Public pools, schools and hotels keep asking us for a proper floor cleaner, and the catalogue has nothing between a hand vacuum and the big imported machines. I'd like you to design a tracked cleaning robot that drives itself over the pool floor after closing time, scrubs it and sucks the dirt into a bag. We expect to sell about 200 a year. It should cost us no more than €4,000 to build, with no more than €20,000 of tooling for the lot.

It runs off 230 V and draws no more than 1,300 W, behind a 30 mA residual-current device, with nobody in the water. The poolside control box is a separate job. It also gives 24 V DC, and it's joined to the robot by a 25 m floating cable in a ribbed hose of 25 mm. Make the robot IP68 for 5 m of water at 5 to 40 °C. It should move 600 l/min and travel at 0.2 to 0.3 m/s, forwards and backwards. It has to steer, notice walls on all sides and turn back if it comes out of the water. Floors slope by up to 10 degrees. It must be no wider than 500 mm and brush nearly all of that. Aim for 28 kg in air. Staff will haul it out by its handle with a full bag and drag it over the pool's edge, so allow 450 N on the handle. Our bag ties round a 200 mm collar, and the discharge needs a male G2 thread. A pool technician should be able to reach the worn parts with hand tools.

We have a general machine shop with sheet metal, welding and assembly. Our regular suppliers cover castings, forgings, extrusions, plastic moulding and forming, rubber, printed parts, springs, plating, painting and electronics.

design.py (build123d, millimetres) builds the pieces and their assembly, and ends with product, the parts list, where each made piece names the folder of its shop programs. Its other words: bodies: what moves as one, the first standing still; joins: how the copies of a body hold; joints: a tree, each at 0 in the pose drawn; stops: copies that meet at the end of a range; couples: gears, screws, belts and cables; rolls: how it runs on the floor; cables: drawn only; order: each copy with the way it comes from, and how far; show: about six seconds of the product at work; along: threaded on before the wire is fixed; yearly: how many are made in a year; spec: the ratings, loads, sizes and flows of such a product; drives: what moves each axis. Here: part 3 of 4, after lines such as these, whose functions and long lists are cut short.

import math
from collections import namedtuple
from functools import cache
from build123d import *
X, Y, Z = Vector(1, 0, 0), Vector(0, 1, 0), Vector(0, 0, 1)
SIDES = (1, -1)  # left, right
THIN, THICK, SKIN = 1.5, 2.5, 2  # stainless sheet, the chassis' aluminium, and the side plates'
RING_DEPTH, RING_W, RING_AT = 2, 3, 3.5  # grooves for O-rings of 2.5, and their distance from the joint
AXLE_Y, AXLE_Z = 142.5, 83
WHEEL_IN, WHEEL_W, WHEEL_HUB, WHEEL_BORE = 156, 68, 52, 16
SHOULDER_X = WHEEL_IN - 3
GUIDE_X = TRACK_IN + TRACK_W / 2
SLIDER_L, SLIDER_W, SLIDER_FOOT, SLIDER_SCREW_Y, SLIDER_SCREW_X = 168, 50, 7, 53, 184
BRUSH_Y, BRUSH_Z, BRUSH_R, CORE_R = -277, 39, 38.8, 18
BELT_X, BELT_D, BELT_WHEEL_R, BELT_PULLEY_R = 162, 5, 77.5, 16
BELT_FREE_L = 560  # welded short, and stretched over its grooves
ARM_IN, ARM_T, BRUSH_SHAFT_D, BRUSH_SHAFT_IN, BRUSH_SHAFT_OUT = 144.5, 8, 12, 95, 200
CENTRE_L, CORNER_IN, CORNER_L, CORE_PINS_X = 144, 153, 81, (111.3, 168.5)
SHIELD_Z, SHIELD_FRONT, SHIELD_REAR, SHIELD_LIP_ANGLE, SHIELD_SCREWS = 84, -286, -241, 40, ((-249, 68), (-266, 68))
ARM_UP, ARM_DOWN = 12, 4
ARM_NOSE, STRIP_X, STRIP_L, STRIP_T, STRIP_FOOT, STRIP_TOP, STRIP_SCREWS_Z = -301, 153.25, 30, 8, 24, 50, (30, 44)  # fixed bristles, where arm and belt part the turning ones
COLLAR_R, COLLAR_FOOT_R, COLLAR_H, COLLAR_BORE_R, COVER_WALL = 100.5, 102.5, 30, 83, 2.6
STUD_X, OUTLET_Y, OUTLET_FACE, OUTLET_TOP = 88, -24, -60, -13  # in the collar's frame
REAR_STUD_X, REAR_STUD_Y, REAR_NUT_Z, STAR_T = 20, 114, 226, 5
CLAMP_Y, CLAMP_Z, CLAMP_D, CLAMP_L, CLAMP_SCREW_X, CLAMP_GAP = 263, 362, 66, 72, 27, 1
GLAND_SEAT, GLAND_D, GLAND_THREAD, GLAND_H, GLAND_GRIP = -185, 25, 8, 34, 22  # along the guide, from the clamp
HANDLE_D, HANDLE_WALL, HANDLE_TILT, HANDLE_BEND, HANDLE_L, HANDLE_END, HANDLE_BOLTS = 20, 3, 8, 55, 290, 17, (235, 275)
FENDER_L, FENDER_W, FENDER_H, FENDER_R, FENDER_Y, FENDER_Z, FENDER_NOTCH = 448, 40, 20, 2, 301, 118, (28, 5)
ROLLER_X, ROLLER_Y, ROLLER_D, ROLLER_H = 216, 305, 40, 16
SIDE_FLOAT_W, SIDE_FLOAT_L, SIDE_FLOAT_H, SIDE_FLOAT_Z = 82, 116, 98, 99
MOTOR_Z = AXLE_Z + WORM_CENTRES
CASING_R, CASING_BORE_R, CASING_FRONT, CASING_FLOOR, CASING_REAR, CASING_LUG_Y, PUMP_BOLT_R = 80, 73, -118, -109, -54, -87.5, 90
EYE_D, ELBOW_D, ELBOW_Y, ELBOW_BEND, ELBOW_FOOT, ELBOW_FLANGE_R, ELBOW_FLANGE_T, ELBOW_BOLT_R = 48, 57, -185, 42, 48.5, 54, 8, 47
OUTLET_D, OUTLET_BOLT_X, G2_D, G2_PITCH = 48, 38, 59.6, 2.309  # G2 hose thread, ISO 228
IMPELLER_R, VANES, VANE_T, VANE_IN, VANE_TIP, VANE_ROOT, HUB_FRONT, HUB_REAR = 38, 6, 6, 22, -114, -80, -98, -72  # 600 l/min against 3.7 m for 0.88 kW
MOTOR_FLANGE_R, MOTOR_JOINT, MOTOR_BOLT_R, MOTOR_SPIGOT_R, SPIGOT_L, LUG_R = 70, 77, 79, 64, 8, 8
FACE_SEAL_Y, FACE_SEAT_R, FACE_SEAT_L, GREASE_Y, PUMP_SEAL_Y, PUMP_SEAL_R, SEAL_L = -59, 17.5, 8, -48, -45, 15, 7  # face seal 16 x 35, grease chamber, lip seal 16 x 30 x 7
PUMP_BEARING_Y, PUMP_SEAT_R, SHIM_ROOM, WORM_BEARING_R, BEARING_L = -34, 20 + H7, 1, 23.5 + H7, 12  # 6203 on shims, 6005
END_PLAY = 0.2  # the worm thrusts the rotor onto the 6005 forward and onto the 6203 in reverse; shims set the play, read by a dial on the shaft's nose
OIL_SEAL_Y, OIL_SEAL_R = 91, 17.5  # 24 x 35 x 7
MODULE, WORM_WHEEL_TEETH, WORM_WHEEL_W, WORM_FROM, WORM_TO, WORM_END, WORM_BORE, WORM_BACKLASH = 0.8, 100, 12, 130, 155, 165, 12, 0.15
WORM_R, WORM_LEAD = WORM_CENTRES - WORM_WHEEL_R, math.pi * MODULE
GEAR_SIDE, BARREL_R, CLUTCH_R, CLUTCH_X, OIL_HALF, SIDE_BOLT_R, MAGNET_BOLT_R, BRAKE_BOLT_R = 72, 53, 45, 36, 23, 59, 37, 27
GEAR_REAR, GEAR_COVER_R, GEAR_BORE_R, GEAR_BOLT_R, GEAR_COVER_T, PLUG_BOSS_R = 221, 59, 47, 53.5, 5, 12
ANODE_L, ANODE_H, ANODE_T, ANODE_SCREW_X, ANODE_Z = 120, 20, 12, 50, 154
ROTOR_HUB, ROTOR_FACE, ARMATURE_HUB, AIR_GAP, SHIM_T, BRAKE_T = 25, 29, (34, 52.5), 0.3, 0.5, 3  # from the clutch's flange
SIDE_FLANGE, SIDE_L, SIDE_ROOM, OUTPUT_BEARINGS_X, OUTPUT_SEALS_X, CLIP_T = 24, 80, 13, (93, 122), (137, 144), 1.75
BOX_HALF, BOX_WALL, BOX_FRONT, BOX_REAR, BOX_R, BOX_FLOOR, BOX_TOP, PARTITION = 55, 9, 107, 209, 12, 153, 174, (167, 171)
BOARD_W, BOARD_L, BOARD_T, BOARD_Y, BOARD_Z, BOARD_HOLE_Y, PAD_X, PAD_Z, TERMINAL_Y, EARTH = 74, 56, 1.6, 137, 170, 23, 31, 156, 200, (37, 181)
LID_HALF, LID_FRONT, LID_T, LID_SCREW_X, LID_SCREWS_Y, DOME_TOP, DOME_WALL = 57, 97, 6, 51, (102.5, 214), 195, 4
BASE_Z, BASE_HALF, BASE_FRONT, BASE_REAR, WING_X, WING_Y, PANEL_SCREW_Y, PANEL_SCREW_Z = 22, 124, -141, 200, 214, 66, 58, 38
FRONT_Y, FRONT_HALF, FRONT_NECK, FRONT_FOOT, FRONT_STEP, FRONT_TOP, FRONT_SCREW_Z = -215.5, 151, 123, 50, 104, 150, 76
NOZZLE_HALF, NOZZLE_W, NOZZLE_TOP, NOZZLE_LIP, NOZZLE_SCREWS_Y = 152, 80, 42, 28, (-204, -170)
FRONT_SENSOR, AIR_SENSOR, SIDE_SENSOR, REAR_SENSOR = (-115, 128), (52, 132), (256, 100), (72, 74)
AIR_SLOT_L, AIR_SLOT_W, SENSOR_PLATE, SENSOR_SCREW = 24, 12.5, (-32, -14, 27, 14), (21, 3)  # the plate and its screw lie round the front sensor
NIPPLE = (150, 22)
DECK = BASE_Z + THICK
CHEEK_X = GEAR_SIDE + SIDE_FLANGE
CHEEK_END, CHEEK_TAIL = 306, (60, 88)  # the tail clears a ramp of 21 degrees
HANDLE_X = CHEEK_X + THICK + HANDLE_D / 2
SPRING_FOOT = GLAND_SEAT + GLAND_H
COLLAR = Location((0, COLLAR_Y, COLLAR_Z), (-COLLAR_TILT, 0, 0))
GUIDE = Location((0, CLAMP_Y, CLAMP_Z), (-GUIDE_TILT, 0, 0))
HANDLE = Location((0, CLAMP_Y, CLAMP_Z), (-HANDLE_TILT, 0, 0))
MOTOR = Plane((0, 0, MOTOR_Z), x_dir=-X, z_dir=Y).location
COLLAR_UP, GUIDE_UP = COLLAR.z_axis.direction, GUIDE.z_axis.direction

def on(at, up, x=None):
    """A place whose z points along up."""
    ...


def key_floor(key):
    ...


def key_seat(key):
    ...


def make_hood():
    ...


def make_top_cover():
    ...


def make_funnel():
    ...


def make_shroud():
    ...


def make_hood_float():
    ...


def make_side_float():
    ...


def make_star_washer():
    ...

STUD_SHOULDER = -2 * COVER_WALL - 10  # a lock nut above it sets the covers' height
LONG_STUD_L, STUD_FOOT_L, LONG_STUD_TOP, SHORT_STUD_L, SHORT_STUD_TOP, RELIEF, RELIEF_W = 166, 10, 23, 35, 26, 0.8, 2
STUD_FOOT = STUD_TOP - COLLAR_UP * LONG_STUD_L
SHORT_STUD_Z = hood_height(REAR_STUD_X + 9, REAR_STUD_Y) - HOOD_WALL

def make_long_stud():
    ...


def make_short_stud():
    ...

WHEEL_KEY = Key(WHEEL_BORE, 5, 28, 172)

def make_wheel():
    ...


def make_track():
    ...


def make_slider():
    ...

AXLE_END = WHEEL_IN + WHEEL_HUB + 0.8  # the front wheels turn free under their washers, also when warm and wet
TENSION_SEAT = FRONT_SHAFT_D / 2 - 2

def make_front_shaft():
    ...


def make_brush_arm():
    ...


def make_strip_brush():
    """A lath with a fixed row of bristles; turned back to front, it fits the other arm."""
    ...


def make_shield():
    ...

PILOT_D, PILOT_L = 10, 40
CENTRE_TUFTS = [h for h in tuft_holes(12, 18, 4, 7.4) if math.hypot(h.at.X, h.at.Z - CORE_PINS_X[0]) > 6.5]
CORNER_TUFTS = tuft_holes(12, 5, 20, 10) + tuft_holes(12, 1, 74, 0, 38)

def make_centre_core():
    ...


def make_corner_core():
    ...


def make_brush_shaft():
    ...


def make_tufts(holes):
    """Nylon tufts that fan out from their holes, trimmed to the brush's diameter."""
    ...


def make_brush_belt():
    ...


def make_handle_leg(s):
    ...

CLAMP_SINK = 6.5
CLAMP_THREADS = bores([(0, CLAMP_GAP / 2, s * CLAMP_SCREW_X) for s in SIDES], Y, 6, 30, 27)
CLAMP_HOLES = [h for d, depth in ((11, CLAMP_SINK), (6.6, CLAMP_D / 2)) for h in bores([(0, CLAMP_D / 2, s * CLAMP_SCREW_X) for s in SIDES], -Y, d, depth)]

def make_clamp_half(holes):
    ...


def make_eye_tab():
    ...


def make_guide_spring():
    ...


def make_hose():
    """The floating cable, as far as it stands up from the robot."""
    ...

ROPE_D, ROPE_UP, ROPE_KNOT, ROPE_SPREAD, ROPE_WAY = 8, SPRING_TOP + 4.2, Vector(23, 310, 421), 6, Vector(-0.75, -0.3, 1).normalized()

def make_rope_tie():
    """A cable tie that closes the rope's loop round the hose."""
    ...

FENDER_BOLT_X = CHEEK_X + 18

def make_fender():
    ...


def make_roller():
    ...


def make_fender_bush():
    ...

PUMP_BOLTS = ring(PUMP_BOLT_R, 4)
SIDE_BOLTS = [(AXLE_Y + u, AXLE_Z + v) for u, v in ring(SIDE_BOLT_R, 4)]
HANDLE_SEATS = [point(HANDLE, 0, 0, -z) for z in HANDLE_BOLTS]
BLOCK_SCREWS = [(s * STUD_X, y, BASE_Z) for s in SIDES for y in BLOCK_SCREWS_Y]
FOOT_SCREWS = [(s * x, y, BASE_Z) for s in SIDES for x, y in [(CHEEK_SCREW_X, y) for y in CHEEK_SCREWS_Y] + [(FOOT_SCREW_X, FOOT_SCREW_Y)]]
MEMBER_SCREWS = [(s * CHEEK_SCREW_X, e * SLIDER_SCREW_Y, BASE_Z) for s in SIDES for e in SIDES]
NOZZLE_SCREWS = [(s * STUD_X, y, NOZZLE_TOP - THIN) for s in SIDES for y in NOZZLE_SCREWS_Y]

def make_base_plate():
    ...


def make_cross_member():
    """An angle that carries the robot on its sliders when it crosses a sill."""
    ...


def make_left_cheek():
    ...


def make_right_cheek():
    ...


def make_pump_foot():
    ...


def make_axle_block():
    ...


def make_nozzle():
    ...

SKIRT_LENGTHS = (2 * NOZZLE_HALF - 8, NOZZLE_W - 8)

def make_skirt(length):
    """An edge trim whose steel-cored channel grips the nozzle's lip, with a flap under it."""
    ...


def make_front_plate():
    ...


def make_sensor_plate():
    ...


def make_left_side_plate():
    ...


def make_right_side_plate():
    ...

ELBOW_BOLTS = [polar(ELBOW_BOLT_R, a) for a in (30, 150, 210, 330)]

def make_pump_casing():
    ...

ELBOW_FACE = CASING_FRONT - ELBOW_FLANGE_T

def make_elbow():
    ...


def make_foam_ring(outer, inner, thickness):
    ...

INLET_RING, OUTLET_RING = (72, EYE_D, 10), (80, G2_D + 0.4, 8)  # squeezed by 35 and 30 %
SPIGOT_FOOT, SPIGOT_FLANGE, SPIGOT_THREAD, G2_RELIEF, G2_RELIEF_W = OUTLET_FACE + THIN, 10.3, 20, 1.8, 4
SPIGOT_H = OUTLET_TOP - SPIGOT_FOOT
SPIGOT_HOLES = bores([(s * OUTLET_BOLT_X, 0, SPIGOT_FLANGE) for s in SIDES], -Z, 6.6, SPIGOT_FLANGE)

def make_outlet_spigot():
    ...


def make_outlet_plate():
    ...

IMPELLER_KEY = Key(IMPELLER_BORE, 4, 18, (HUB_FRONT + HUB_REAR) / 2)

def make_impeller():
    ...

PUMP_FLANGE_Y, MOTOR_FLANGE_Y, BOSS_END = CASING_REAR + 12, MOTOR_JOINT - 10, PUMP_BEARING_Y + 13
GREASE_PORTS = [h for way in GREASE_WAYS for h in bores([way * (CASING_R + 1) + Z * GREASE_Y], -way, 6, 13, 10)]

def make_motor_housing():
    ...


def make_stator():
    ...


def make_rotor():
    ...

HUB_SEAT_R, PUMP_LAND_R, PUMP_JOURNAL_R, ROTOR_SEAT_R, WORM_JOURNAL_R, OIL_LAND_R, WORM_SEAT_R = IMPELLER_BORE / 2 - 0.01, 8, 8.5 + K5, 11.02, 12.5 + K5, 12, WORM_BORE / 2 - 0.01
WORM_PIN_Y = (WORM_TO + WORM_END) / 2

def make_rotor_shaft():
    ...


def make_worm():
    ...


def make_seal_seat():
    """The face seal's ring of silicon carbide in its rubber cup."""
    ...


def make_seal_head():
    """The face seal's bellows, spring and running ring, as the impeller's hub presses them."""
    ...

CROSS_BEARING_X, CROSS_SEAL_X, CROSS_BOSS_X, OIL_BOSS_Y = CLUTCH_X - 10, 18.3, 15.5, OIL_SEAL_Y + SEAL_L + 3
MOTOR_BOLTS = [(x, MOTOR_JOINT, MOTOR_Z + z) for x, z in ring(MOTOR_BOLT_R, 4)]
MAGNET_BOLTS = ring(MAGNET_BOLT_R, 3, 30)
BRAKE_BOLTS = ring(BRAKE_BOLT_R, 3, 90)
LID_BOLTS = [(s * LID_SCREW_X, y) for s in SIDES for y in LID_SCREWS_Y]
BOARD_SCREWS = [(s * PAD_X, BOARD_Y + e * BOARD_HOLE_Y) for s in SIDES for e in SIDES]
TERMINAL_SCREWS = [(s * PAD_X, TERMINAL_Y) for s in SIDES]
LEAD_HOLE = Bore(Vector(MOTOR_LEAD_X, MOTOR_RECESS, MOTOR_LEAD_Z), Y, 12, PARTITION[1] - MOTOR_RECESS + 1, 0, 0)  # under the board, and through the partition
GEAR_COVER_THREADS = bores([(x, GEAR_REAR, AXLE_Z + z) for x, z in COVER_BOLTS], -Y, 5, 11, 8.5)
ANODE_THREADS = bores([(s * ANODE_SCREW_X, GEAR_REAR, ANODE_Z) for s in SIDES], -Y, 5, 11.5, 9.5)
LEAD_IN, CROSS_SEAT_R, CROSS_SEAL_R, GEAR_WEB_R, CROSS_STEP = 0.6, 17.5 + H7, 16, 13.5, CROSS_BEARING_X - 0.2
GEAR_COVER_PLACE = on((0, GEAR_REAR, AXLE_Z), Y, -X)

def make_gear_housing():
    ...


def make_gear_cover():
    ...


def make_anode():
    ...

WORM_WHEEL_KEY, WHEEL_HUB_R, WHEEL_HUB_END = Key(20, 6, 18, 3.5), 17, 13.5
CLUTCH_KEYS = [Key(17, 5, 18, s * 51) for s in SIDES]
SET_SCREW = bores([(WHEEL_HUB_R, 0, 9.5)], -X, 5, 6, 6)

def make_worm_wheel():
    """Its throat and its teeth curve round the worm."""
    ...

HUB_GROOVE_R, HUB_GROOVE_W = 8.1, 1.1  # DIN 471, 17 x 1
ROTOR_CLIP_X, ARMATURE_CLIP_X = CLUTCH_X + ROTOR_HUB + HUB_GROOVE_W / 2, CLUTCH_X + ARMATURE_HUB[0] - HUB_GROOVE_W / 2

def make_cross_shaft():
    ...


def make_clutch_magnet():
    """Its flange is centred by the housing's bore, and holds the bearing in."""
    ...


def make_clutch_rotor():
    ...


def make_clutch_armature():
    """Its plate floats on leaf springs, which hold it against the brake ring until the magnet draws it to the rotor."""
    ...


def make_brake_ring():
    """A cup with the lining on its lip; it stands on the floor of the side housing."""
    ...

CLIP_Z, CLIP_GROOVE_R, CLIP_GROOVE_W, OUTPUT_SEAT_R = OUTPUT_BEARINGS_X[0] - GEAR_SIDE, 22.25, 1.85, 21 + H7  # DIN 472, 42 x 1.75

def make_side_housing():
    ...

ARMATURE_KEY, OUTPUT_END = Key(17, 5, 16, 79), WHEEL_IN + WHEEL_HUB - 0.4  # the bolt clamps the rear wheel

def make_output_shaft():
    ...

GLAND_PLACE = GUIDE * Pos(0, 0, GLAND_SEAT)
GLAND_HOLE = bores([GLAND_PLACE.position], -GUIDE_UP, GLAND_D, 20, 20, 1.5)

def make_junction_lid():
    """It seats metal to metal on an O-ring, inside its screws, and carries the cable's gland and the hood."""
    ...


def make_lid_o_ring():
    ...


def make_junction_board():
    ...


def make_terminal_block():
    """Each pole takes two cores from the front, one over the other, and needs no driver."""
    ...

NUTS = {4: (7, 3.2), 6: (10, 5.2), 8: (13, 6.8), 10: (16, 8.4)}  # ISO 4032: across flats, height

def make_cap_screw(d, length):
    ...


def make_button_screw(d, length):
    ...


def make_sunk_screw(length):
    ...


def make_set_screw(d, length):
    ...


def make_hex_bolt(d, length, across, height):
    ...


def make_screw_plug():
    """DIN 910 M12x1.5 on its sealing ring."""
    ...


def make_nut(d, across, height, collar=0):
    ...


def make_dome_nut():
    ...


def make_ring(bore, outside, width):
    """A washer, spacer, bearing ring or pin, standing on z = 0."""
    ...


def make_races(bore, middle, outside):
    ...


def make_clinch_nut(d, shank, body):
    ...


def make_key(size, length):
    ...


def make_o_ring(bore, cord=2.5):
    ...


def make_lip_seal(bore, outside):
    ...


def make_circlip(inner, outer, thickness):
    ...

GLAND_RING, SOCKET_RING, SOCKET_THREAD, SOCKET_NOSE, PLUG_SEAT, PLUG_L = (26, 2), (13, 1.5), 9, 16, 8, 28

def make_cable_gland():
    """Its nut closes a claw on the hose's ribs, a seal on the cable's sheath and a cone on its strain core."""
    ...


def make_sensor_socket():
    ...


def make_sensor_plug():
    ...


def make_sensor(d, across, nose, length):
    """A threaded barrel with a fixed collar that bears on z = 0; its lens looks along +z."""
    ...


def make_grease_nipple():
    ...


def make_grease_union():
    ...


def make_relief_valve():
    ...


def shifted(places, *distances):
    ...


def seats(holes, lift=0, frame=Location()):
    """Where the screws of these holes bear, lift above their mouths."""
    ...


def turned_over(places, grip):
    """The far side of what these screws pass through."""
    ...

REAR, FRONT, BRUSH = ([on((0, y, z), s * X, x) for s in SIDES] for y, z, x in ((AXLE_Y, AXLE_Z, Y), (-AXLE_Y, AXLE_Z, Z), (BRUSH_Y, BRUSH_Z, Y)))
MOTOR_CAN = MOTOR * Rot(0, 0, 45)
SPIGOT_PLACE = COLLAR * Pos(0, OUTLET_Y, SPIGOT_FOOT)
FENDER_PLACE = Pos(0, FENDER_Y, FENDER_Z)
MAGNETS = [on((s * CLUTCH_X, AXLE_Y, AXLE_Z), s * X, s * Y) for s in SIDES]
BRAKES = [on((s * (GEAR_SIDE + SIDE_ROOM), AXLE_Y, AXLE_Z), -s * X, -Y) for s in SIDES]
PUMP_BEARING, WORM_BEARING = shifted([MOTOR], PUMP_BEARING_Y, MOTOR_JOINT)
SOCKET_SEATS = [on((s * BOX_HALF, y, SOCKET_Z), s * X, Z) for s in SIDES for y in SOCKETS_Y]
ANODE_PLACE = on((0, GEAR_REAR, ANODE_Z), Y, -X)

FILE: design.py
SKIRTS = ([Pos(0, ELBOW_Y + s * (NOZZLE_W - THIN) / 2, NOZZLE_LIP) for s in SIDES], [on((s * (NOZZLE_HALF - THIN / 2), ELBOW_Y, NOZZLE_LIP), Z, Y) for s in SIDES])
CLAMP_FACE = [GUIDE * on((s * CLAMP_SCREW_X, CLAMP_SINK - CLAMP_D / 2, 0), -Y, X) for s in SIDES]
ROLLER_FEET = [Pos(s * ROLLER_X, ROLLER_Y, FENDER_Z - FENDER_H / 2) for s in SIDES]
SENSOR_PLATE_PLACE = on((FRONT_SENSOR[0], FRONT_Y - THIN, FRONT_SENSOR[1]), -Y, X)
SENSORS = [SENSOR_PLATE_PLACE * Pos(0, 0, THIN), *[on((s * (CHEEK_X + THICK), *SIDE_SENSOR), s * X) for s in SIDES], on((REAR_SENSOR[0], CHEEK_END + 2 * THICK, REAR_SENSOR[1]), Y)]
AIR_PLACE = on((AIR_SENSOR[0], FRONT_Y - THIN, AIR_SENSOR[1]), -Y)
SENSOR_L, AIR_L = 42, 30
COVER_SEATS = [COLLAR * Pos(s * STUD_X, OUTLET_Y, 0) for s in SIDES] + [Pos(s * REAR_STUD_X, REAR_STUD_Y, REAR_NUT_Z) for s in SIDES]

AT = {
    "Magnet screw with thread lock": [place * Pos(u, v, 3) for place in MAGNETS for u, v in MAGNET_BOLTS],
    "Brake screw with thread lock": [place * Pos(u, v, BRAKE_T) for place in BRAKES for u, v in BRAKE_BOLTS],
    "Side screw": [on((s * (CHEEK_X + THICK), y, z), s * X) for s in SIDES for y, z in SIDE_BOLTS],
    "Motor screw": [on(Vector(p) - Y * (MOTOR_JOINT - MOTOR_FLANGE_Y), -Y) for p in MOTOR_BOLTS],
    "Pump screw": [on((x, CASING_LUG_Y - THICK * (z < 0), MOTOR_Z + z), -Y) for x, z in PUMP_BOLTS],
    "Elbow screw": [MOTOR * on((x, y, ELBOW_FACE), -Z) for x, y in ELBOW_BOLTS],
    "Spigot screw": seats(SPIGOT_HOLES, 0, SPIGOT_PLACE),
    "Gear cover screw": seats(GEAR_COVER_THREADS, GEAR_COVER_T),
    "Anode screw": seats(ANODE_THREADS, ANODE_T),
    "Lid screw": [Pos(x, y, BOX_TOP + LID_T) for x, y in LID_BOLTS],
    "Board screw": [Pos(x, y, BOARD_Z + BOARD_T) for x, y in BOARD_SCREWS],
    "Terminal screw": [Pos(x, y, PAD_Z + 3) for x, y in TERMINAL_SCREWS],
    "Sensor socket": SOCKET_SEATS[:4] + SOCKET_SEATS[5:],
    "Block screw with thread lock": [on(p, -Z) for p in BLOCK_SCREWS],
    "Foot screw": [on(p, -Z) for p in FOOT_SCREWS + MEMBER_SCREWS],
    "Nozzle screw with thread lock": [on(p, -Z) for p in NOZZLE_SCREWS],
    "Slider screw": [Pos(s * SLIDER_SCREW_X, e * SLIDER_SCREW_Y, DECK + THICK) for s in SIDES for e in SIDES],
    "Panel screw": [on((s * (WING_X + SKIN), e * PANEL_SCREW_Y, PANEL_SCREW_Z), s * X) for s in SIDES for e in SIDES],
    "Front screw with thread lock": [on((s * STUD_X, FRONT_Y - THIN, FRONT_SCREW_Z), -Y) for s in SIDES],
    "Shield screw with thread lock": [on((s * (ARM_IN + ARM_T), y, z), s * X) for s in SIDES for y, z in SHIELD_SCREWS],
    "Strip screw": [on((s * (ARM_IN + ARM_T / 2), ARM_NOSE - STRIP_T, z), -Y) for s in SIDES for z in STRIP_SCREWS_Z],
    "Tension bolt": [on((s * STUD_X, TENSION_SEAT - AXLE_Y + 60, AXLE_Z), Y) for s in SIDES],
    "Tension nut": [on((s * STUD_X, CASING_LUG_Y, AXLE_Z), Y) for s in SIDES],
    "Wheel washer": shifted(REAR, WHEEL_IN + WHEEL_HUB) + shifted(FRONT, AXLE_END),
    "Thrust washer": shifted(REAR + FRONT, SHOULDER_X),
    "Handle screw": [on(p + X * s * (HANDLE_X + HANDLE_D / 2), s * X) for s in SIDES for p in HANDLE_SEATS],
    "Fender screw": [Pos(s * FENDER_BOLT_X, FENDER_Y, FENDER_Z + FENDER_H / 2) for s in SIDES],
    "Roller screw": turned_over(ROLLER_FEET, 0),
    "Roller nut": shifted(ROLLER_FEET, FENDER_H),
    "Core pin": [place * on((0, -16, z), Y) for place in BRUSH for z in CORE_PINS_X],
    "Wall sensor": SENSORS,
    "Sensor nut": turned_over(SENSORS[:1], 2 * THIN) + turned_over(SENSORS[1:], THICK),
    "Sensor plate screw": [SENSOR_PLATE_PLACE * Pos(*SENSOR_SCREW, THIN)],
    "Cover washer": COVER_SEATS,
    "Cover nut": shifted(COVER_SEATS, 1.6),
    "Output seal": shifted(REAR, *OUTPUT_SEALS_X),
    "Cross seal": turned_over(shifted(REAR, CROSS_SEAL_X + SEAL_L), 0),
}
AT["Bolt washer"] = shifted(AT["Wheel washer"], 2)
AT["Wheel bolt with thread lock"] = shifted(AT["Bolt washer"], 1.6)
AT["Sensor plate nut"] = turned_over(AT["Sensor plate screw"], 2 * THIN)
AT["Stud washer"] = turned_over(COVER_SEATS[:2], 2 * COVER_WALL)
AT["Stud nut"] = shifted(AT["Stud washer"], 1.6)
AT["Sensor plug"] = shifted(AT["Sensor socket"], PLUG_SEAT) + turned_over([AIR_PLACE], AIR_L - SOCKET_NOSE + PLUG_SEAT)  # the air sensor's lead plugs on after its nut
AT["Foot nut"] = turned_over(AT["Foot screw"], 2 * THICK)
AT["Handle nut"] = turned_over(AT["Handle screw"], HANDLE_D + THICK)
AT["Fender nut"] = turned_over(AT["Fender screw"], FENDER_H + THICK)
AT["Panel nut"] = turned_over(AT["Panel screw"], SKIN + THICK)
AT["Shield nut"] = turned_over(AT["Shield screw with thread lock"], ARM_T + THIN)


def placed(piece, places):
    return [place * piece for place in places]


if __name__ == "__main__":
    cap, button, lock_nut = cache(make_cap_screw), cache(make_button_screw), make_nut(6, *NUTS[6], 1.8)
    assembly = Compound(children=[
        Location() * make_base_plate(),  # Base plate-1
        *placed(make_cross_member(), [Location(), Rot(0, 0, 180)]),  # Cross member
        Location() * make_left_cheek(),  # Left cheek-1
        Location() * make_right_cheek(),  # Right cheek-1
        Location() * make_pump_foot(),  # Pump foot-1
        *placed(make_axle_block(), [Pos(s * STUD_X, 0, 0) for s in SIDES]),  # Axle block
        Location() * make_nozzle(),  # Nozzle-1
        *placed(make_skirt(SKIRT_LENGTHS[0]), SKIRTS[0]),  # Long skirt
        *placed(make_skirt(SKIRT_LENGTHS[1]), SKIRTS[1]),  # Short skirt
        Location() * make_front_plate(),  # Front plate-1
        SENSOR_PLATE_PLACE * make_sensor_plate(),  # Sensor plate-1
        Location() * make_left_side_plate(),  # Left side plate-1
        Location() * make_right_side_plate(),  # Right side plate-1
        *placed(make_side_float(), [Pos(s * (WING_X - SIDE_FLOAT_W / 2), 0, SIDE_FLOAT_Z) for s in SIDES]),  # Side float
        *placed(make_slider(), [Location(), Rot(0, 0, 180)]),  # Track slider
        on((0, -AXLE_Y, AXLE_Z), X, Y) * make_front_shaft(),  # Front shaft-1
        *placed(make_wheel(), shifted(REAR + FRONT, WHEEL_IN)),  # Wheel
        *placed(make_track(), [on((s * GUIDE_X, 0, AXLE_Z), X, Y) for s in SIDES]),  # Track
        *placed(make_brush_arm(), [Pos(ARM_IN, 0, 0), Pos(-ARM_IN - ARM_T, 0, 0)]),  # Brush arm
        *placed(make_strip_brush(), [Pos(s * STRIP_X, ARM_NOSE - STRIP_T / 2, 0) * Rot(0, 0, 90 - 90 * s) for s in SIDES]),  # Strip brush
        Location() * make_shield(),  # Brush shield-1
        *placed(make_brush_shaft(), BRUSH),  # Brush shaft
        *placed(make_centre_core(), BRUSH),  # Centre brush core

        *placed(make_tufts(CENTRE_TUFTS), BRUSH),  # Centre bristles
        *placed(make_corner_core(), shifted(BRUSH, CORNER_IN)),  # Corner brush core
        *placed(make_tufts(CORNER_TUFTS), shifted(BRUSH, CORNER_IN)),  # Corner bristles
        BRUSH[0] * Pos(0, 0, -PILOT_L / 2) * make_ring(0, PILOT_D, PILOT_L),  # Pilot pin-1
        *placed(make_ring(0, 3, 32), AT["Core pin"]),  # Core pin
        *placed(make_brush_belt(), [on((s * BELT_X, -AXLE_Y, AXLE_Z), X, Y) for s in SIDES]),  # Brush belt
        Location() * make_hood(),  # Hood-1
        Location() * make_hood_float(),  # Hood float-1
        COLLAR * make_top_cover(),  # Top cover-1
        COLLAR * make_funnel(),  # Funnel-1
        Location() * make_shroud(),  # Cable shroud-1
        *placed(make_long_stud(), [COLLAR * Pos(s * STUD_X, OUTLET_Y, STUD_SHOULDER) for s in SIDES]),  # Long stud
        *placed(make_short_stud(), [Pos(s * REAR_STUD_X, REAR_STUD_Y, SHORT_STUD_Z + SHORT_STUD_TOP) for s in SIDES]),  # Short stud
        *placed(make_star_washer(), shifted(COVER_SEATS[2:], -STAR_T)),  # Star washer
        HANDLE * make_handle_leg(1),  # Left handle leg-1
        HANDLE * make_handle_leg(-1),  # Right handle leg-1
        GUIDE * on((0, 0, 0), X, Z) * make_clamp_half(CLAMP_HOLES),  # Clamp front-1
        GUIDE * on((0, 0, 0), X, -Z) * make_clamp_half(CLAMP_THREADS),  # Clamp back-1
        CLAMP_FACE[0] * make_ring(6.4, 10, 7),  # Tab spacer-1
        CLAMP_FACE[0] * Pos(0, 0, 7) * make_eye_tab(),  # Eye tab-1
        CLAMP_FACE[0] * Pos(0, 0, 7 + THIN) * cap(6, 60),  # Tab screw-1
        CLAMP_FACE[1] * cap(6, 50),  # Clamp screw-1
        GUIDE * Pos(0, 0, SPRING_FOOT) * make_guide_spring(),  # Guide spring-1
        Location() * make_hose(),  # Floating cable-1
        on(ROPE_KNOT, ROPE_WAY, ROPE_WAY.cross(X).cross(ROPE_WAY)) * make_rope_tie(),  # Rope tie-1
        FENDER_PLACE * make_fender(),  # Fender bar-1
        *placed(make_roller(), shifted(ROLLER_FEET, (FENDER_H - ROLLER_H) / 2)),  # Fender roller
        *placed(make_fender_bush(), shifted(ROLLER_FEET, THIN) + shifted(AT["Fender screw"], THIN - FENDER_H)),  # Fender bush
        MOTOR * make_pump_casing(),  # Pump casing-1
        MOTOR * make_elbow(),  # Inlet elbow-1
        Pos(0, ELBOW_Y, NOZZLE_TOP) * make_foam_ring(*INLET_RING),  # Inlet seal-1
        COLLAR * Pos(0, OUTLET_Y, OUTLET_FACE) * make_outlet_plate(),  # Outlet plate-1
        SPIGOT_PLACE * make_outlet_spigot(),  # Outlet spigot-1
        SPIGOT_PLACE * Pos(0, 0, SPIGOT_FLANGE) * make_foam_ring(*OUTLET_RING),  # Outlet seal-1
        MOTOR * make_impeller(),  # Impeller-1
        MOTOR * key_seat(IMPELLER_KEY) * make_key(*IMPELLER_KEY[1:3]),  # Impeller key-1
        MOTOR * on((0, 0, HUB_FRONT), -Z) * make_ring(10.5, 20, 2),  # Impeller washer-1
        MOTOR * on((0, 0, HUB_FRONT - 2), -Z) * make_nut(10, *NUTS[10], 3),  # Impeller nut-1
        MOTOR_CAN * make_motor_housing(),  # Motor housing-1
        MOTOR * make_stator(),  # Stator-1
        MOTOR * make_rotor(),  # Rotor-1
        MOTOR * make_rotor_shaft(),  # Worm shaft-1
        MOTOR * make_worm(),  # Worm-1
        MOTOR * on((0, -8, WORM_PIN_Y), Y) * make_ring(0, 3, 16),  # Worm pin-1
        PUMP_BEARING * make_races(17, 24.4, 40)[0],  # Motor bearing inner-1
        PUMP_BEARING * make_races(17, 24.4, 40)[1],  # Motor bearing outer-1
        PUMP_BEARING * Pos(0, 0, -SHIM_ROOM) * make_ring(28, 39.8, SHIM_ROOM - END_PLAY),  # Rotor shim-1
        WORM_BEARING * make_ring(25, 32, BEARING_L),  # Worm bearing inner-1
        WORM_BEARING * make_ring(32.5, 47, BEARING_L),  # Worm bearing outer-1
        MOTOR * Pos(0, 0, FACE_SEAL_Y) * make_seal_seat(),  # Face seal seat-1
        MOTOR * Pos(0, 0, HUB_REAR) * make_seal_head(),  # Face seal head-1
        MOTOR * on((0, 0, PUMP_SEAL_Y + SEAL_L), -Z) * make_lip_seal(2 * PUMP_LAND_R, 2 * PUMP_SEAL_R),  # Motor seal-1
        MOTOR * Pos(0, 0, OIL_SEAL_Y) * make_lip_seal(2 * OIL_LAND_R, 2 * OIL_SEAL_R),  # Oil seal-1
        MOTOR * Pos(0, 0, MOTOR_JOINT + RING_AT) * make_o_ring(2 * MOTOR_SPIGOT_R - 4),  # Motor O-ring-1
        seats(GREASE_PORTS, -1, MOTOR_CAN)[0] * make_grease_union(),  # Grease union-1
        seats(GREASE_PORTS, -1, MOTOR_CAN)[1] * make_relief_valve(),  # Grease relief valve-1
        Pos(*NIPPLE, DECK) * make_grease_nipple(),  # Grease nipple-1
        on((*NIPPLE, BASE_Z), -Z) * lock_nut,  # Nipple nut-1
        Location() * make_gear_housing(),  # Gear housing-1
        GEAR_COVER_PLACE * make_gear_cover(),  # Gear cover-1
        GEAR_COVER_PLACE * Pos(0, 0, -RING_AT) * make_o_ring(2 * GEAR_BORE_R - 4),  # Gear cover O-ring-1
        *placed(make_screw_plug(), [GEAR_COVER_PLACE * Pos(0, 0, GEAR_COVER_T), SOCKET_SEATS[4]]),  # Screw plug
        ANODE_PLACE * make_anode(),  # Anode-1
        REAR[0] * make_worm_wheel(),  # Worm wheel-1
        REAR[0] * make_cross_shaft(),  # Cross shaft-1
        REAR[0] * key_seat(WORM_WHEEL_KEY) * make_key(*WORM_WHEEL_KEY[1:3]),  # Worm wheel key-1
        REAR[0] * on((key_floor(WORM_WHEEL_KEY) + 12, 0, SET_SCREW[0].at.Z), X) * make_set_screw(5, 6),  # Set screw with thread lock-1
        *placed(make_ring(17, 22.8, 10), shifted(REAR, CROSS_BEARING_X)),  # Cross bearing inner
        *placed(make_ring(23.3, 35, 10), shifted(REAR, CROSS_BEARING_X)),  # Cross bearing outer
        *placed(make_lip_seal(20, 2 * CROSS_SEAL_R), AT["Cross seal"]),  # Cross seal
        *placed(make_clutch_magnet(), MAGNETS),  # Clutch magnet
        *placed(make_clutch_rotor(), shifted(REAR, CLUTCH_X)),  # Clutch rotor
        *placed(make_clutch_armature(), shifted(REAR, CLUTCH_X)),  # Clutch armature
        *placed(make_brake_ring(), BRAKES),  # Brake ring
        *placed(make_key(*CLUTCH_KEYS[0][1:3]), [place * key_seat(CLUTCH_KEYS[0]) for place in REAR]),  # Clutch key
        *placed(make_key(*ARMATURE_KEY[1:3]), [place * key_seat(ARMATURE_KEY) for place in REAR]),  # Armature key
        *placed(make_key(*WHEEL_KEY[1:3]), [place * key_seat(WHEEL_KEY) for place in REAR]),  # Wheel key
        *placed(make_side_housing(), shifted(REAR, GEAR_SIDE)),  # Side housing
        *placed(make_o_ring(2 * CLUTCH_R - 4), shifted(REAR, GEAR_SIDE - RING_AT)),  # Side O-ring
        *placed(make_output_shaft(), REAR),  # Output shaft
        *placed(make_ring(20, 27, 12), shifted(REAR, *OUTPUT_BEARINGS_X)),  # Output bearing inner
        *placed(make_ring(27.5, 42, 12), shifted(REAR, *OUTPUT_BEARINGS_X)),  # Output bearing outer
        *placed(make_circlip(18.6, CLIP_GROOVE_R, CLIP_T), shifted(REAR, OUTPUT_BEARINGS_X[0] - CLIP_T - 0.05)),  # Circlip
        *placed(make_circlip(HUB_GROOVE_R, 10.4, 1), shifted(REAR, ROTOR_CLIP_X - 0.5, ARMATURE_CLIP_X - 0.5)),  # Hub circlip
        *placed(make_ring(17.1, 22, SHIM_T), shifted(REAR, CLUTCH_X, CLUTCH_X + ROTOR_HUB - SHIM_T)),  # Clutch shim
        *placed(make_lip_seal(20, 35), AT["Output seal"]),  # Output seal
        Location() * make_junction_lid(),  # Junction lid-1
        Pos(0, 0, BOX_TOP + RING_DEPTH - 1.25) * make_lid_o_ring(),  # Lid O-ring-1
        GLAND_PLACE * make_cable_gland(),  # Cable gland-1
        GLAND_PLACE * Pos(0, 0, GLAND_RING[1] / 4) * make_o_ring(*GLAND_RING),  # Gland O-ring-1
        on(LEAD_HOLE.at, Y) * make_ring(LEAD_HOLE.d - 2, LEAD_HOLE.d, LEAD_HOLE.depth),  # Motor lead sleeve-1
        Pos(0, BOARD_Y, BOARD_Z) * make_junction_board(),  # Junction board-1
        Pos(0, TERMINAL_Y, PAD_Z) * make_terminal_block(),  # Motor terminal block-1
        Pos(*EARTH, PAD_Z) * make_ring(4.3, 8, 1),  # Earth lug-1
        Pos(*EARTH, PAD_Z + 1) * make_ring(4.3, 8, 0.5),  # Earth lock washer-1
        Pos(*EARTH, PAD_Z + 1.5) * cap(4, 6),  # Earth screw-1
        *placed(make_sensor_socket(), AT["Sensor socket"]),  # Sensor socket
        *placed(make_o_ring(*SOCKET_RING), shifted(AT["Sensor socket"], SOCKET_RING[1] / 4)),  # Socket O-ring
        *placed(make_sensor_plug(), AT["Sensor plug"]),  # Sensor plug
        *placed(make_sensor(18, 23, 7, SENSOR_L), SENSORS),  # Wall sensor
        *placed(make_nut(18, 24, 4), AT["Sensor nut"]),  # Sensor nut
        AIR_PLACE * make_sensor(12, 15, 2.5, AIR_L),  # Air sensor-1
        turned_over([AIR_PLACE], THIN)[0] * make_nut(12, 17, 4),  # Air sensor nut-1
        *placed(cap(4, 8), AT["Magnet screw with thread lock"]),  # Magnet screw with thread lock
        *placed(cap(4, 10), AT["Brake screw with thread lock"]),  # Brake screw with thread lock
        *placed(cap(6, 40), AT["Side screw"]),  # Side screw
        *placed(cap(6, 20), AT["Motor screw"]),  # Motor screw
        *placed(cap(6, 45), AT["Pump screw"]),  # Pump screw
        *placed(cap(5, 16), AT["Elbow screw"]),  # Elbow screw
        *placed(make_sunk_screw(20), AT["Spigot screw"]),  # Spigot screw
        *placed(cap(5, 12), AT["Gear cover screw"]),  # Gear cover screw
        *placed(cap(5, 20), AT["Anode screw"]),  # Anode screw
        *placed(button(5, 16), AT["Lid screw"]),  # Lid screw
        *placed(cap(3, 6), AT["Board screw"]),  # Board screw
        *placed(cap(3, 8), AT["Terminal screw"]),  # Terminal screw
        *placed(button(6, 12), AT["Block screw with thread lock"]),  # Block screw with thread lock
        *placed(button(6, 16), AT["Foot screw"]),  # Foot screw
        *placed(lock_nut, AT["Foot nut"]),  # Foot nut
        *placed(button(5, 10), AT["Nozzle screw with thread lock"]),  # Nozzle screw with thread lock
        *placed(button(5, 16), AT["Slider screw"]),  # Slider screw
        *placed(cap(5, 10), AT["Panel screw"]),  # Panel screw
        *placed(make_clinch_nut(5, 6.4, 8.7), AT["Panel nut"]),  # Panel nut
        *placed(button(5, 10), AT["Front screw with thread lock"]),  # Front screw with thread lock
        *placed(button(4, 10), AT["Sensor plate screw"]),  # Sensor plate screw
        *placed(make_nut(4, *NUTS[4], 1.8), AT["Sensor plate nut"]),  # Sensor plate nut
        *placed(button(4, 12), AT["Shield screw with thread lock"]),  # Shield screw with thread lock
        *placed(make_clinch_nut(4, 5.4, 7.9), AT["Shield nut"]),  # Shield nut
        *placed(cap(3, 16), AT["Strip screw"]),  # Strip screw
        *placed(make_hex_bolt(8, 60, 13, 5.3), AT["Tension bolt"]),  # Tension bolt
        *placed(make_nut(8, *NUTS[8]), AT["Tension nut"]),  # Tension nut
        *placed(make_ring(17, 30, 3), AT["Thrust washer"]),  # Thrust washer
        *placed(make_ring(8.4, 24, 2), AT["Wheel washer"]),  # Wheel washer
        *placed(make_ring(8.4, 16, 1.6), AT["Bolt washer"]),  # Bolt washer
        *placed(cap(8, 20), AT["Wheel bolt with thread lock"]),  # Wheel bolt with thread lock
        *placed(cap(6, 35), AT["Handle screw"]),  # Handle screw
        *placed(lock_nut, AT["Handle nut"]),  # Handle nut
        *placed(cap(6, 30), AT["Fender screw"]),  # Fender screw
        *placed(lock_nut, AT["Fender nut"]),  # Fender nut
        *placed(button(6, 25), AT["Roller screw"]),  # Roller screw
        *placed(make_dome_nut(), AT["Roller nut"]),  # Roller nut
        *placed(make_ring(6.4, 12, 1.6), AT["Cover washer"]),  # Cover washer
        *placed(make_ring(6.4, 12, 1.6), AT["Stud washer"]),  # Stud washer
        *placed(lock_nut, AT["Stud nut"]),  # Stud nut
        *placed(make_dome_nut(), AT["Cover nut"]),  # Cover nut
    ])


# ---------------------------------------------------------------- the product

def made(name, material, finish, **more):
    return {name: {"folder": name.lower().replace(" ", "_"), "material": material, "finish": finish, **more}}


def bought(what, *names, **more):
    return {name: {"bought": what, **more} for name in names}


def thread(d, pitch, z0, z1, male=True):
    return {"male": male, "d": d, "pitch": pitch, "from": [0, 0, z0], "to": [0, 0, z1]}


def numbers(name, *which):
    return [f"{name}-{k}" for k in which]


def put(copies, way=None, travel=40, **more):
    return {"put": copies.split(", ") if isinstance(copies, str) else copies, **({"from": list(way), "travel": travel} if way else {}), **more}


def fit(name, *which, travel=30):
    """Steps that bring copies in along their own axes."""
    return [put(f"{name}-{k}", AT[name][k - 1].z_axis.direction, travel) for k in which or range(1, len(AT[name]) + 1)]


def group(name, *steps):
    return {"group": name, "steps": list(steps)}


def lead(d, finish, *points):
    """A cable on the frame through (point, direction) pairs."""
    return {"d": d, "finish": finish, "through": [["frame", list(p), list(Vector(way).normalized())] for p, way in points]}


STAINLESS, CASTING, ACETAL = "stainless steel 316", "aluminium A356", "acetal (POM)"
YELLOW, BLACK, WHITE, GREY = "#e2c21c plastic", "#0e0e10 plastic", "#e6e6e0 plastic", "#8a8d90 paint"
A4 = {"finish": "stainless steel", "material": STAINLESS}
NITRILE = {"finish": "black rubber", "material": "rubber NBR"}
CLUTCH = "electromagnetic clutch 24 V DC 15 W, 10 N m, with spring-applied brake 5 N m, flange mounted"
WORM_SET = "worm gear set 100:1, centre distance 50, 39 N m: hardened and ground worm, throated bronze wheel"
FACE_SEAL = "mechanical face seal 16 x 35, silicon carbide faces and nitrile bellows, for both directions, 6 bar"
PUMP_MOTOR = "frameless single-phase induction motor 230 V 1.1 kW 2800 rpm, with winding thermostat"

PIECES = {}
for entry in (
    *[made(name, STAINLESS, "stainless steel") for name in ("Nozzle", "Front shaft", "Brush shaft", "Output shaft", "Cross shaft", "Left handle leg", "Right handle leg", "Fender bar", "Fender bush", "Eye tab", "Front plate", "Sensor plate", "Brush shield")],
    # All that is bolted to the castings is anodised aluminium; their stainless screws go in with isolating paste, except the anode's
    *[made(name, "aluminium 5052-H32", "aluminium") for name in ("Base plate", "Cross member", "Left cheek", "Right cheek", "Pump foot", "Outlet plate")],
    *[made(name, "aluminium 5052-H32", "#141414 paint") for name in ("Left side plate", "Right side plate")],
    *[made(name, CASTING, GREY) for name in ("Pump casing", "Inlet elbow", "Motor housing", "Gear housing", "Side housing")],
    *[made(name, ACETAL, BLACK) for name in ("Brush arm", "Centre brush core", "Corner brush core", "Clamp front", "Clamp back")],
    made("Long stud", STAINLESS, "stainless steel", threads=[thread(6, 1, 0, LONG_STUD_TOP), thread(6, 1, -LONG_STUD_L, -LONG_STUD_L - STUD_FOOT_L)]),
    made("Junction lid", "aluminium 6061-T6", "aluminium", threads=[{"male": False, "d": h.d, "pitch": h.pitch, "from": list(h.at), "to": list(h.at + h.along * h.thread)} for h in GLAND_HOLE]),
    made("Axle block", "aluminium 6061-T6", "aluminium", threads=[{"male": False, "d": 6, "pitch": 1, "from": [0, STUD_FOOT.Y, STUD_FOOT.Z], "to": list(Vector(0, STUD_FOOT.Y, STUD_FOOT.Z) - COLLAR_UP * 12)}]),
    made("Gear cover", "aluminium 6061-T6", GREY),
    made("Outlet spigot", "aluminium 6061-T6", "#141414 paint", threads=[thread(G2_D, G2_PITCH, SPIGOT_H - SPIGOT_THREAD, SPIGOT_H)]),
    made("Impeller", CASTING, GREY),
    made("Worm shaft", "stainless steel 420", "stainless steel"),
    made("Wheel", ACETAL, WHITE),
    made("Track slider", "HDPE", WHITE),
    made("Fender roller", ACETAL, "#b4b8b4 plastic"),
    made("Hood", "ASA", YELLOW),
    made("Top cover", "ASA", BLACK),
    made("Funnel", "ASA", "#e8d470 plastic"),
    made("Cable shroud", "PA12", "#e2c21c paint"),
    made("Guide spring", "stainless steel 304", "stainless steel"),
    made("Star washer", "rubber EPDM", "black rubber"),
    *[made(name, "foam", "black foam") for name in ("Inlet seal", "Outlet seal", "Hood float", "Side float")],
    made("Junction board", "FR4", "green"),
    bought("endless polyurethane timing belt T10 x 1070, 50 wide, with guide rib and smooth backing", "Track", finish="#d6c794 rubber", material="TPU", grams=360),
    bought(f"welded round polyurethane belt, 5 mm, 85 Shore A, {BELT_FREE_L} long when free", "Brush belt", finish="#14603a rubber", material="TPU", grams=14),
    bought("nylon bristle tufts, stapled in", "Centre bristles", finish=WHITE, material="nylon bristle", grams=60),
    bought("nylon bristle tufts, stapled in", "Corner bristles", finish=WHITE, material="nylon bristle", grams=22),
    bought(f"strip brush, nylon bristles on a plastic lath 8 x 26, cut to {STRIP_L} and drilled", "Strip brush", finish=WHITE, material="nylon bristle", grams=10),
    bought("floating mains lead 230 V with 16-pole plug, 16 cores (7 of 1.5 mm2, 3 of AWG 20, 6 of AWG 24) and an aramid strain core in a ribbed hose of 25 mm", "Floating cable", finish="#b39a28 rubber", material="TPU", grams=220),
    bought(PUMP_MOTOR, "Stator", finish="copper", material="electrical steel M400-50A", grams=4300),
    bought(PUMP_MOTOR, "Rotor", finish="steel", material="electrical steel M400-50A", grams=1350),
    bought(CLUTCH, "Clutch magnet", finish="zinc steel", material="mild steel S235", grams=300),
    bought(CLUTCH, "Clutch rotor", finish="steel", material="mild steel S235", grams=240),
    bought(CLUTCH, "Clutch armature", finish="blackened steel", material="mild steel S235", grams=190),
    bought(CLUTCH, "Brake ring", finish="aluminium", material="aluminium 6061-T6", grams=55),
    bought(WORM_SET, "Worm", finish="steel", material="case-hardening steel 16MnCr5", grams=48),
    bought(WORM_SET, "Worm wheel", finish="bronze", material="phosphor bronze", grams=400, threads=[{"male": False, "d": h.d, "pitch": h.pitch, "from": list(h.at), "to": list(h.at + h.along * h.thread)} for h in SET_SCREW]),
    bought("BEARING 6203", "Motor bearing inner", "Motor bearing outer"),  # all four sizes are the greased and sealed kind (2RS)
    bought("BEARING 6005", "Worm bearing inner", "Worm bearing outer"),
    bought(f"DIN 988 shim rings 28x40, a stack of about {SHIM_ROOM - END_PLAY:g}, picked in steps of 0.1", "Rotor shim", finish="steel", material="spring steel", grams=4),
    bought("BEARING 6003", "Cross bearing inner", "Cross bearing outer"),
    bought("BEARING 6004", "Output bearing inner", "Output bearing outer"),
    bought(FACE_SEAL, "Face seal seat", grams=14, **NITRILE),
    bought(FACE_SEAL, "Face seal head", grams=22, **A4),
    bought("radial lip seal 16x30x7 for pressure, 5 bar", "Motor seal", grams=6, **NITRILE),
    bought("radial lip seal 24x35x7", "Oil seal", grams=6, **NITRILE),
    bought("radial lip seal 20x32x7", "Cross seal", grams=6, **NITRILE),
    bought("radial lip seal 20x35x7", "Output seal", grams=8, **NITRILE),
    bought("ORING 124x2.5", "Motor O-ring", **NITRILE),
    bought("nitrile O-ring 124 x 2.5, laid to the lid's groove", "Lid O-ring", grams=2, **NITRILE),
    bought("ORING 90x2.5", "Gear cover O-ring", **NITRILE),
    bought("ORING 26x2", "Gland O-ring", **NITRILE),
    bought("ORING 13x1.5", "Socket O-ring", **NITRILE),
    bought("ORING 86x2.5", "Side O-ring", **NITRILE),
    bought("DIN 472 circlip 42", "Circlip", finish="blackened steel", material="spring steel", grams=5, flexible=True),
    bought("DIN 471 circlip 17, stainless", "Hub circlip", finish="stainless steel", material="stainless spring steel 301", grams=1, flexible=True),
    bought("stainless shim rings 17x22x0.1, a stack of five", "Clutch shim", finish="stainless steel", material="stainless spring steel 301"),
    *[bought(f"DIN 6885 A key {key.size}x{key.size}x{key.length}", name, **A4) for name, key in (("Impeller key", IMPELLER_KEY), ("Worm wheel key", WORM_WHEEL_KEY), ("Clutch key", CLUTCH_KEYS[0]), ("Armature key", ARMATURE_KEY), ("Wheel key", WHEEL_KEY))],
    bought("ISO2338 10x40", "Pilot pin", **A4),
    bought("ISO 8752 spring pin 3x32", "Core pin", **A4),
    bought("ISO 8752 spring pin 3x16", "Worm pin", **A4),
    bought("magnesium bar anode 120x20x12, holes 100 apart", "Anode", finish="#9c9e9b paint", material="magnesium", grams=48),
    *[bought(f"clip-on EPDM edge trim with steel core and a flap of 18, cut to {length:g}", name, finish="black rubber", material="rubber EPDM", grams=round(0.14 * length)) for name, length in zip(("Long skirt", "Short skirt"), SKIRT_LENGTHS)],
    bought("cable tie 4.8 wide, black, cut flush", "Rope tie", finish=BLACK, material="PA6", flexible=True),
    bought("spacer sleeve 6.4x10x7", "Tab spacer", **A4),
    bought("bulkhead grease nipple M6 with cap and hose tail", "Grease nipple", threads=[thread(6, 1, 0, -11)], **A4),
    bought("push-in hose union M6 for 4 mm grease line", "Grease union", threads=[thread(6, 1, 0, -7)], **A4),
    bought("one-way grease relief valve M6, opens at 0.2 bar", "Grease relief valve", threads=[thread(6, 1, 0, -7)], **A4),
    bought("DIN 910 screw plug M12x1.5 with sealing ring", "Screw plug", threads=[thread(12, 1.5, 0, -10.5)], **A4),
    bought("cable gland M25x1.5 IP68 for a ribbed hose of 25 mm, with strain relief clamp for 1 kN", "Cable gland", threads=[thread(GLAND_D, 1.5, 0, -GLAND_THREAD)], grams=95, **A4),
    bought("panel socket M12, 3 poles, IP68, potted, with leads and a JST PH plug", "Sensor socket", threads=[thread(12, 1.5, 0, -SOCKET_THREAD), thread(12, 1, PLUG_SEAT - 1.5, SOCKET_NOSE)], grams=16, **A4),
    bought("keyed plug M12, 3 poles, IP68, moulded on the sensor's lead", "Sensor plug", threads=[thread(12, 1, 0, SOCKET_NOSE - PLUG_SEAT, False)], grams=10, finish=BLACK, material="PBT-GF30"),
    bought("insulating sleeve 10x12x86, silicone, 4 kV", "Motor lead sleeve", grams=4, finish="#b5482f rubber", material="silicone"),
    bought("6-way push-in terminal block 450 V 17 A", "Motor terminal block", finish="#d8d4c8 plastic", material="PA6", grams=25),
    bought("ring terminal M4 for the earth core", "Earth lug", finish="tin", material="copper"),
    bought("DIN 6797 A toothed lock washer 4.3x8x0.5", "Earth lock washer", **A4),
    bought("optical diffuse-reflection sensor M18x1, 24 V DC 30 mA, IP68", "Wall sensor", threads=[thread(18, 1, 0, -SENSOR_L)], grams=45, inside="#101010 plastic", **A4),
    bought("capacitive air sensor M12x1 with an M12 connector at its tail, 24 V DC 10 mA, IP68", "Air sensor", threads=[thread(12, 1, 0, -AIR_L)], grams=15, finish=BLACK, material="PBT-GF30"),
    bought("sensor lock nut M18x1", "Sensor nut", threads=[thread(18, 1, 0, 4, False)], **A4),
    bought("sensor lock nut M12x1", "Air sensor nut", threads=[thread(12, 1, 0, 4, False)], **A4),
    bought("DIN 9021 washer 8.4x24x2", "Wheel washer", **A4),
    *[bought(what, *names.split(", "), **A4) for what, names in {
        "ISO4762 M3x6": "Board screw", "ISO4762 M3x8": "Terminal screw", "ISO4762 M3x16": "Strip screw", "ISO4762 M4x6": "Earth screw", "ISO4762 M4x8": "Magnet screw with thread lock", "ISO4762 M4x10": "Brake screw with thread lock",
        "ISO4762 M5x10": "Panel screw", "ISO4762 M5x12": "Gear cover screw", "ISO4762 M5x16": "Elbow screw", "ISO4762 M5x20": "Anode screw", "ISO4762 M6x20": "Motor screw", "ROD M6x35": "Short stud",
        "ISO4762 M6x30": "Fender screw", "ISO4762 M6x35": "Handle screw", "ISO4762 M6x40": "Side screw", "ISO4762 M6x45": "Pump screw", "ISO4762 M6x50": "Clamp screw", "ISO4762 M6x60": "Tab screw", "ISO4762 M8x20": "Wheel bolt with thread lock",
        "ISO7380 M4x10": "Sensor plate screw", "ISO10511 M4": "Sensor plate nut", "ISO7089 M8": "Bolt washer", "ISO7380 M4x12": "Shield screw with thread lock", "ISO7380 M5x10": "Nozzle screw with thread lock, Front screw with thread lock", "ISO7380 M5x16": "Slider screw, Lid screw", "ISO7380 M6x12": "Block screw with thread lock", "ISO7380 M6x16": "Foot screw", "ISO7380 M6x25": "Roller screw",
        "ISO10642 M6x20": "Spigot screw", "ISO4026 M5x6": "Set screw with thread lock", "ISO4017 M8x60": "Tension bolt", "ISO4032 M8": "Tension nut", "ISO7040 M6": "Foot nut, Handle nut, Fender nut, Nipple nut, Stud nut", "ISO7040 M10": "Impeller nut",
        "DIN1587 M6": "Cover nut, Roller nut", "CLINCH M5": "Panel nut", "CLINCH M4": "Shield nut", "ISO7089 M6": "Cover washer, Stud washer", "ISO7089 M10": "Impeller washer", "ISO7089 M16": "Thrust washer"}.items()],
):
    PIECES.update(entry)

HANDS = (("left", 1, X), ("right", 2, -X))
BODIES = {
    "frame": [],
    "pump rotor": ["Worm shaft-1", "Rotor-1", "Impeller-1", "Impeller key-1", "Impeller washer-1", "Impeller nut-1", "Motor bearing inner-1", "Worm bearing inner-1", "Face seal head-1", "Worm-1", "Worm pin-1"],
    "cross shaft": ["Cross shaft-1", "Worm wheel-1", "Worm wheel key-1", "Set screw with thread lock-1", *numbers("Hub circlip", 1, 3), *numbers("Clutch shim", 1, 2, 3, 4), *[c for name in ("Cross bearing inner", "Clutch rotor", "Clutch key") for c in numbers(name, 1, 2)]],
    "brush arms": ["Brush shield-1", *numbers("Brush belt", 1, 2), *numbers("Brush arm", 1, 2), *numbers("Strip brush", 1, 2), *numbers("Strip screw", 1, 2, 3, 4), *numbers("Shield screw with thread lock", 1, 2, 3, 4), *numbers("Shield nut", 1, 2, 3, 4)],
}
JOINTS = [
    {"name": "brush swing", "type": "hinge", "on": "frame", "moves": "brush arms", "at": [0, -AXLE_Y, AXLE_Z], "axis": [1, 0, 0], "range": [-ARM_UP, ARM_DOWN], "holds_by": "load"},  # the floor carries the brush
]
COUPLES = [{"follows": "cross shaft", "drive": "pump", "ratio": 1 / WORM_WHEEL_TEETH, "between": ["Worm wheel-1", "Worm-1"]}]
JOINS = [
    ["Stator-1", "Motor housing-1", "press"], ["Rotor-1", "Worm shaft-1", "press"],  # both are shrunk, with the outer part heated
    ["Impeller key-1", "Worm shaft-1", "press"], ["Worm wheel key-1", "Cross shaft-1", "press"],
    *[[c, "Worm shaft-1", "press"] for c in ("Motor bearing inner-1", "Worm bearing inner-1", "Face seal head-1", "Worm pin-1")],
    *[[c, "Motor housing-1", "press"] for c in ("Motor seal-1", "Face seal seat-1")],
    *[[c, "Gear housing-1", "press"] for c in ("Oil seal-1", *numbers("Cross seal", 1, 2), "Motor lead sleeve-1")],
    *[[c, "Base plate-1", "press"] for c in numbers("Panel nut", 1, 2, 3, 4)],
    *[[c, "Brush shield-1", "press"] for c in numbers("Shield nut", 1, 2, 3, 4)],
    *[[c, "Nozzle-1", "clamp"] for name in ("Long skirt", "Short skirt") for c in numbers(name, 1, 2)],
    ["Floating cable-1", "Cable gland-1", "clamp"],
    ["Hood float-1", "Hood-1", "glue"], ["Side float-1", "Left side plate-1", "glue"], ["Side float-2", "Right side plate-1", "glue"],  # polyurethane sealant
    ["Inlet seal-1", "Nozzle-1", "glue"], ["Guide spring-1", "Clamp front-1", "clamp"],
    ["Cable shroud-1", "Hood-1", "glue"], ["Top cover-1", "Hood-1", "glue"], ["Funnel-1", "Top cover-1", "glue"],  # two-part acrylic
]
for hand, k, out in HANDS:
    pair = (2 * k - 1, 2 * k)
    BODIES |= {
        f"{hand} rear wheel": [f"{name}-{k}" for name in ("Wheel", "Output shaft", "Clutch armature", "Armature key", "Wheel key", "Thrust washer", "Wheel washer", "Bolt washer", "Wheel bolt with thread lock")]
        + numbers("Output bearing inner", *pair) + numbers("Hub circlip", 2 * k),
        f"{hand} front wheel": [f"Wheel-{k + 2}"],
        f"{hand} brush": [f"{name}-{k}" for name in ("Brush shaft", "Centre brush core", "Centre bristles", "Corner brush core", "Corner bristles")] + numbers("Core pin", *pair) + ["Pilot pin-1"] * (k == 1),
        f"{hand} roller": [f"Fender roller-{k}"],
    }
    JOINTS += [
        {"name": f"{hand} track", "type": "hinge", "on": "frame", "moves": f"{hand} rear wheel", "at": [out.X * GUIDE_X, AXLE_Y, AXLE_Z], "axis": [1, 0, 0]},
        {"name": f"{hand} front wheel", "type": "hinge", "on": "frame", "moves": f"{hand} front wheel", "at": [out.X * GUIDE_X, -AXLE_Y, AXLE_Z], "axis": [1, 0, 0]},
        {"name": f"{hand} brush", "type": "hinge", "on": "brush arms", "moves": f"{hand} brush", "at": [out.X * (ARM_IN + ARM_T / 2), BRUSH_Y, BRUSH_Z], "axis": [1, 0, 0]},
        {"name": f"{hand} roller", "type": "hinge", "on": "frame", "moves": f"{hand} roller", "at": [out.X * ROLLER_X, ROLLER_Y, FENDER_Z], "axis": [0, 0, 1]},
    ]
    COUPLES += [
        {"follows": f"{hand} front wheel", "drive": f"{hand} track", "between": [f"Wheel-{k + 2}", f"Wheel-{k}"], "belt": f"Track-{k}"},
        {"follows": f"{hand} brush", "drive": f"{hand} front wheel", "between": [f"Corner brush core-{k}", f"Wheel-{k + 2}"], "belt": f"Brush belt-{k}"},
    ]
    JOINS += [
        *[[f"{name}-{k}", "Cross shaft-1", "press"] for name in ("Cross bearing inner", "Clutch key")],
        *[[c, f"Output shaft-{k}", "press"] for c in (*numbers("Output bearing inner", *pair), f"Armature key-{k}", f"Wheel key-{k}")],
        *[[c, f"Side housing-{k}", "press"] for c in numbers("Output seal", *pair)],
        [f"Circlip-{k}", f"Side housing-{k}", "snap"], [f"Hub circlip-{2 * k - 1}", "Cross shaft-1", "snap"], [f"Hub circlip-{2 * k}", f"Output shaft-{k}", "snap"],
        *[[c, f"Brush shaft-{k}", "press"] for c in numbers("Core pin", *pair)],
        *[[f"{part} bristles-{k}", f"{part} brush core-{k}", "press"] for part in ("Centre", "Corner")],  # each tuft is driven in on a staple
    ]
JOINTS += [  # the motor, and the worm gear that feeds both clutches
    {"name": "pump", "type": "hinge", "on": "frame", "moves": "pump rotor", "at": [0, 0, MOTOR_Z], "axis": [0, 1, 0]},
    {"name": "cross shaft", "type": "hinge", "on": "frame", "moves": "cross shaft", "at": [0, AXLE_Y, AXLE_Z], "axis": [1, 0, 0]},
]

# Oil goes in before its plug, grease after the pump's seals, the studs are set with thread lock, and the dry rooms are leak tested through the second plug's hole; these are no steps here
ORDER = [
    *[group(f"{hand} output",
            put(f"Output shaft-{k}"),
            put(f"Output bearing inner-{2 * k - 1}, Output bearing outer-{2 * k - 1}", -out, 45), put(f"Output bearing inner-{2 * k}, Output bearing outer-{2 * k}", out, 95),
            put(f"Side housing-{k}", out, 150), put(f"Circlip-{k}", -out), *fit("Output seal", 2 * k - 1, 2 * k, travel=80),
            put(f"Brake ring-{k}", -out), *fit("Brake screw with thread lock", 3 * k - 2, 3 * k - 1, 3 * k),
            put(f"Armature key-{k}", path=[list(Y * 8), list(-out * 30)]), put(f"Clutch armature-{k}", -out),
            put(f"Hub circlip-{2 * k}", -out, 10), put(f"Side O-ring-{k}", -out, 15)) for hand, k, out in HANDS],
    group("cross shaft", put("Cross shaft-1"), put("Worm wheel key-1", Y, 10)),
    group("rotor", put("Worm shaft-1"), put("Rotor-1", -Y, 185), put("Motor bearing inner-1, Motor bearing outer-1", -Y, 100), put("Worm bearing inner-1, Worm bearing outer-1", Y, 95), put("Worm-1", Y), put("Worm pin-1", Z, 20)),
    group("motor", put("Motor housing-1"), put("Stator-1", Y, 125), put("Rotor shim-1", Y, 130), put("Motor O-ring-1", Y, 15), put("Grease union-1", X, 15), put("Grease relief valve-1", -X, 15)),
    group("gear cover", put("Gear cover-1"), put("Gear cover O-ring-1", -Y, 15)),
    group("gland", put("Cable gland-1"), put("Gland O-ring-1", -GUIDE_UP, 12)),
    group("lid", put("Junction lid-1"), put("Short stud-1, Short stud-2", Z, 12), put("@gland", GUIDE_UP, 12), put("Lid O-ring-1", -Z, 10), put("Floating cable-1", GUIDE_UP, 40), put("Guide spring-1", along="Floating cable-1")),
    *[group(f"socket {k}", put(f"Sensor socket-{k}"), put(f"Socket O-ring-{k}", -place.z_axis.direction, 12)) for k, place in enumerate(AT["Sensor socket"], 1)],
    group("drive unit",
          put("Gear housing-1"), put("Worm wheel-1", Y, 130), put("@cross shaft", -X, 145), put("Set screw with thread lock-1", Y, 75), put("Cross seal-1", X, 60), put("Cross seal-2", -X, 60),
          *[step for _, k, out in HANDS for step in (
              put(f"Cross bearing inner-{k}, Cross bearing outer-{k}", out, 55), put(f"Clutch magnet-{k}", out), *fit("Magnet screw with thread lock", 3 * k - 2, 3 * k - 1, 3 * k, travel=45))],
          *[step for hand, k, out in HANDS for step in (
              put(f"Clutch shim-{2 * k - 1}", out), put(f"Clutch key-{k}", path=[list(Y * 5), list(out * 35)]), put(f"Clutch rotor-{k}", out), put(f"Clutch shim-{2 * k}", out, 15), put(f"Hub circlip-{2 * k - 1}", out, 15),
              put(f"@{hand} output", out, 20), put(f"{hand.title()} cheek-1", out, 120))],
          *fit("Side screw", travel=45), put("Oil seal-1", -Y), put("Motor lead sleeve-1", -Y, 100), put("@rotor", -Y, 95, lead=WORM_LEAD, at=[0, AXLE_Y, MOTOR_Z]), put("@motor", -Y, 205), *fit("Motor screw", travel=22),
          put("Motor seal-1", -Y, 80), put("Face seal seat-1, Face seal head-1", -Y, 65), put("Impeller key-1", -X, 10), put("Pump casing-1", -Y, 65), put("Pump foot-1", -Y, 60), *fit("Pump screw", travel=50),
          put("@gear cover", Y, 15), *fit("Gear cover screw"), put("Screw plug-1", Y, 15), put("Anode-1", Y, 10), *fit("Anode screw"), *[put(f"@socket {k}", place.z_axis.direction, 20) for k, place in enumerate(AT["Sensor socket"], 1)],
          put("Junction board-1", Z), put("Motor terminal block-1", Z), put("Earth lug-1", Z), put("Earth lock washer-1", Z), put("Earth screw-1", Z),
          *fit("Board screw", travel=35), *fit("Terminal screw", travel=35), put("@lid", Z, 10), *fit("Lid screw", travel=18), put("Screw plug-2", -X, 15)),
    group("front axle", put("Front shaft-1"), put("Axle block-1", X, 135), put("Axle block-2", -X, 135)),
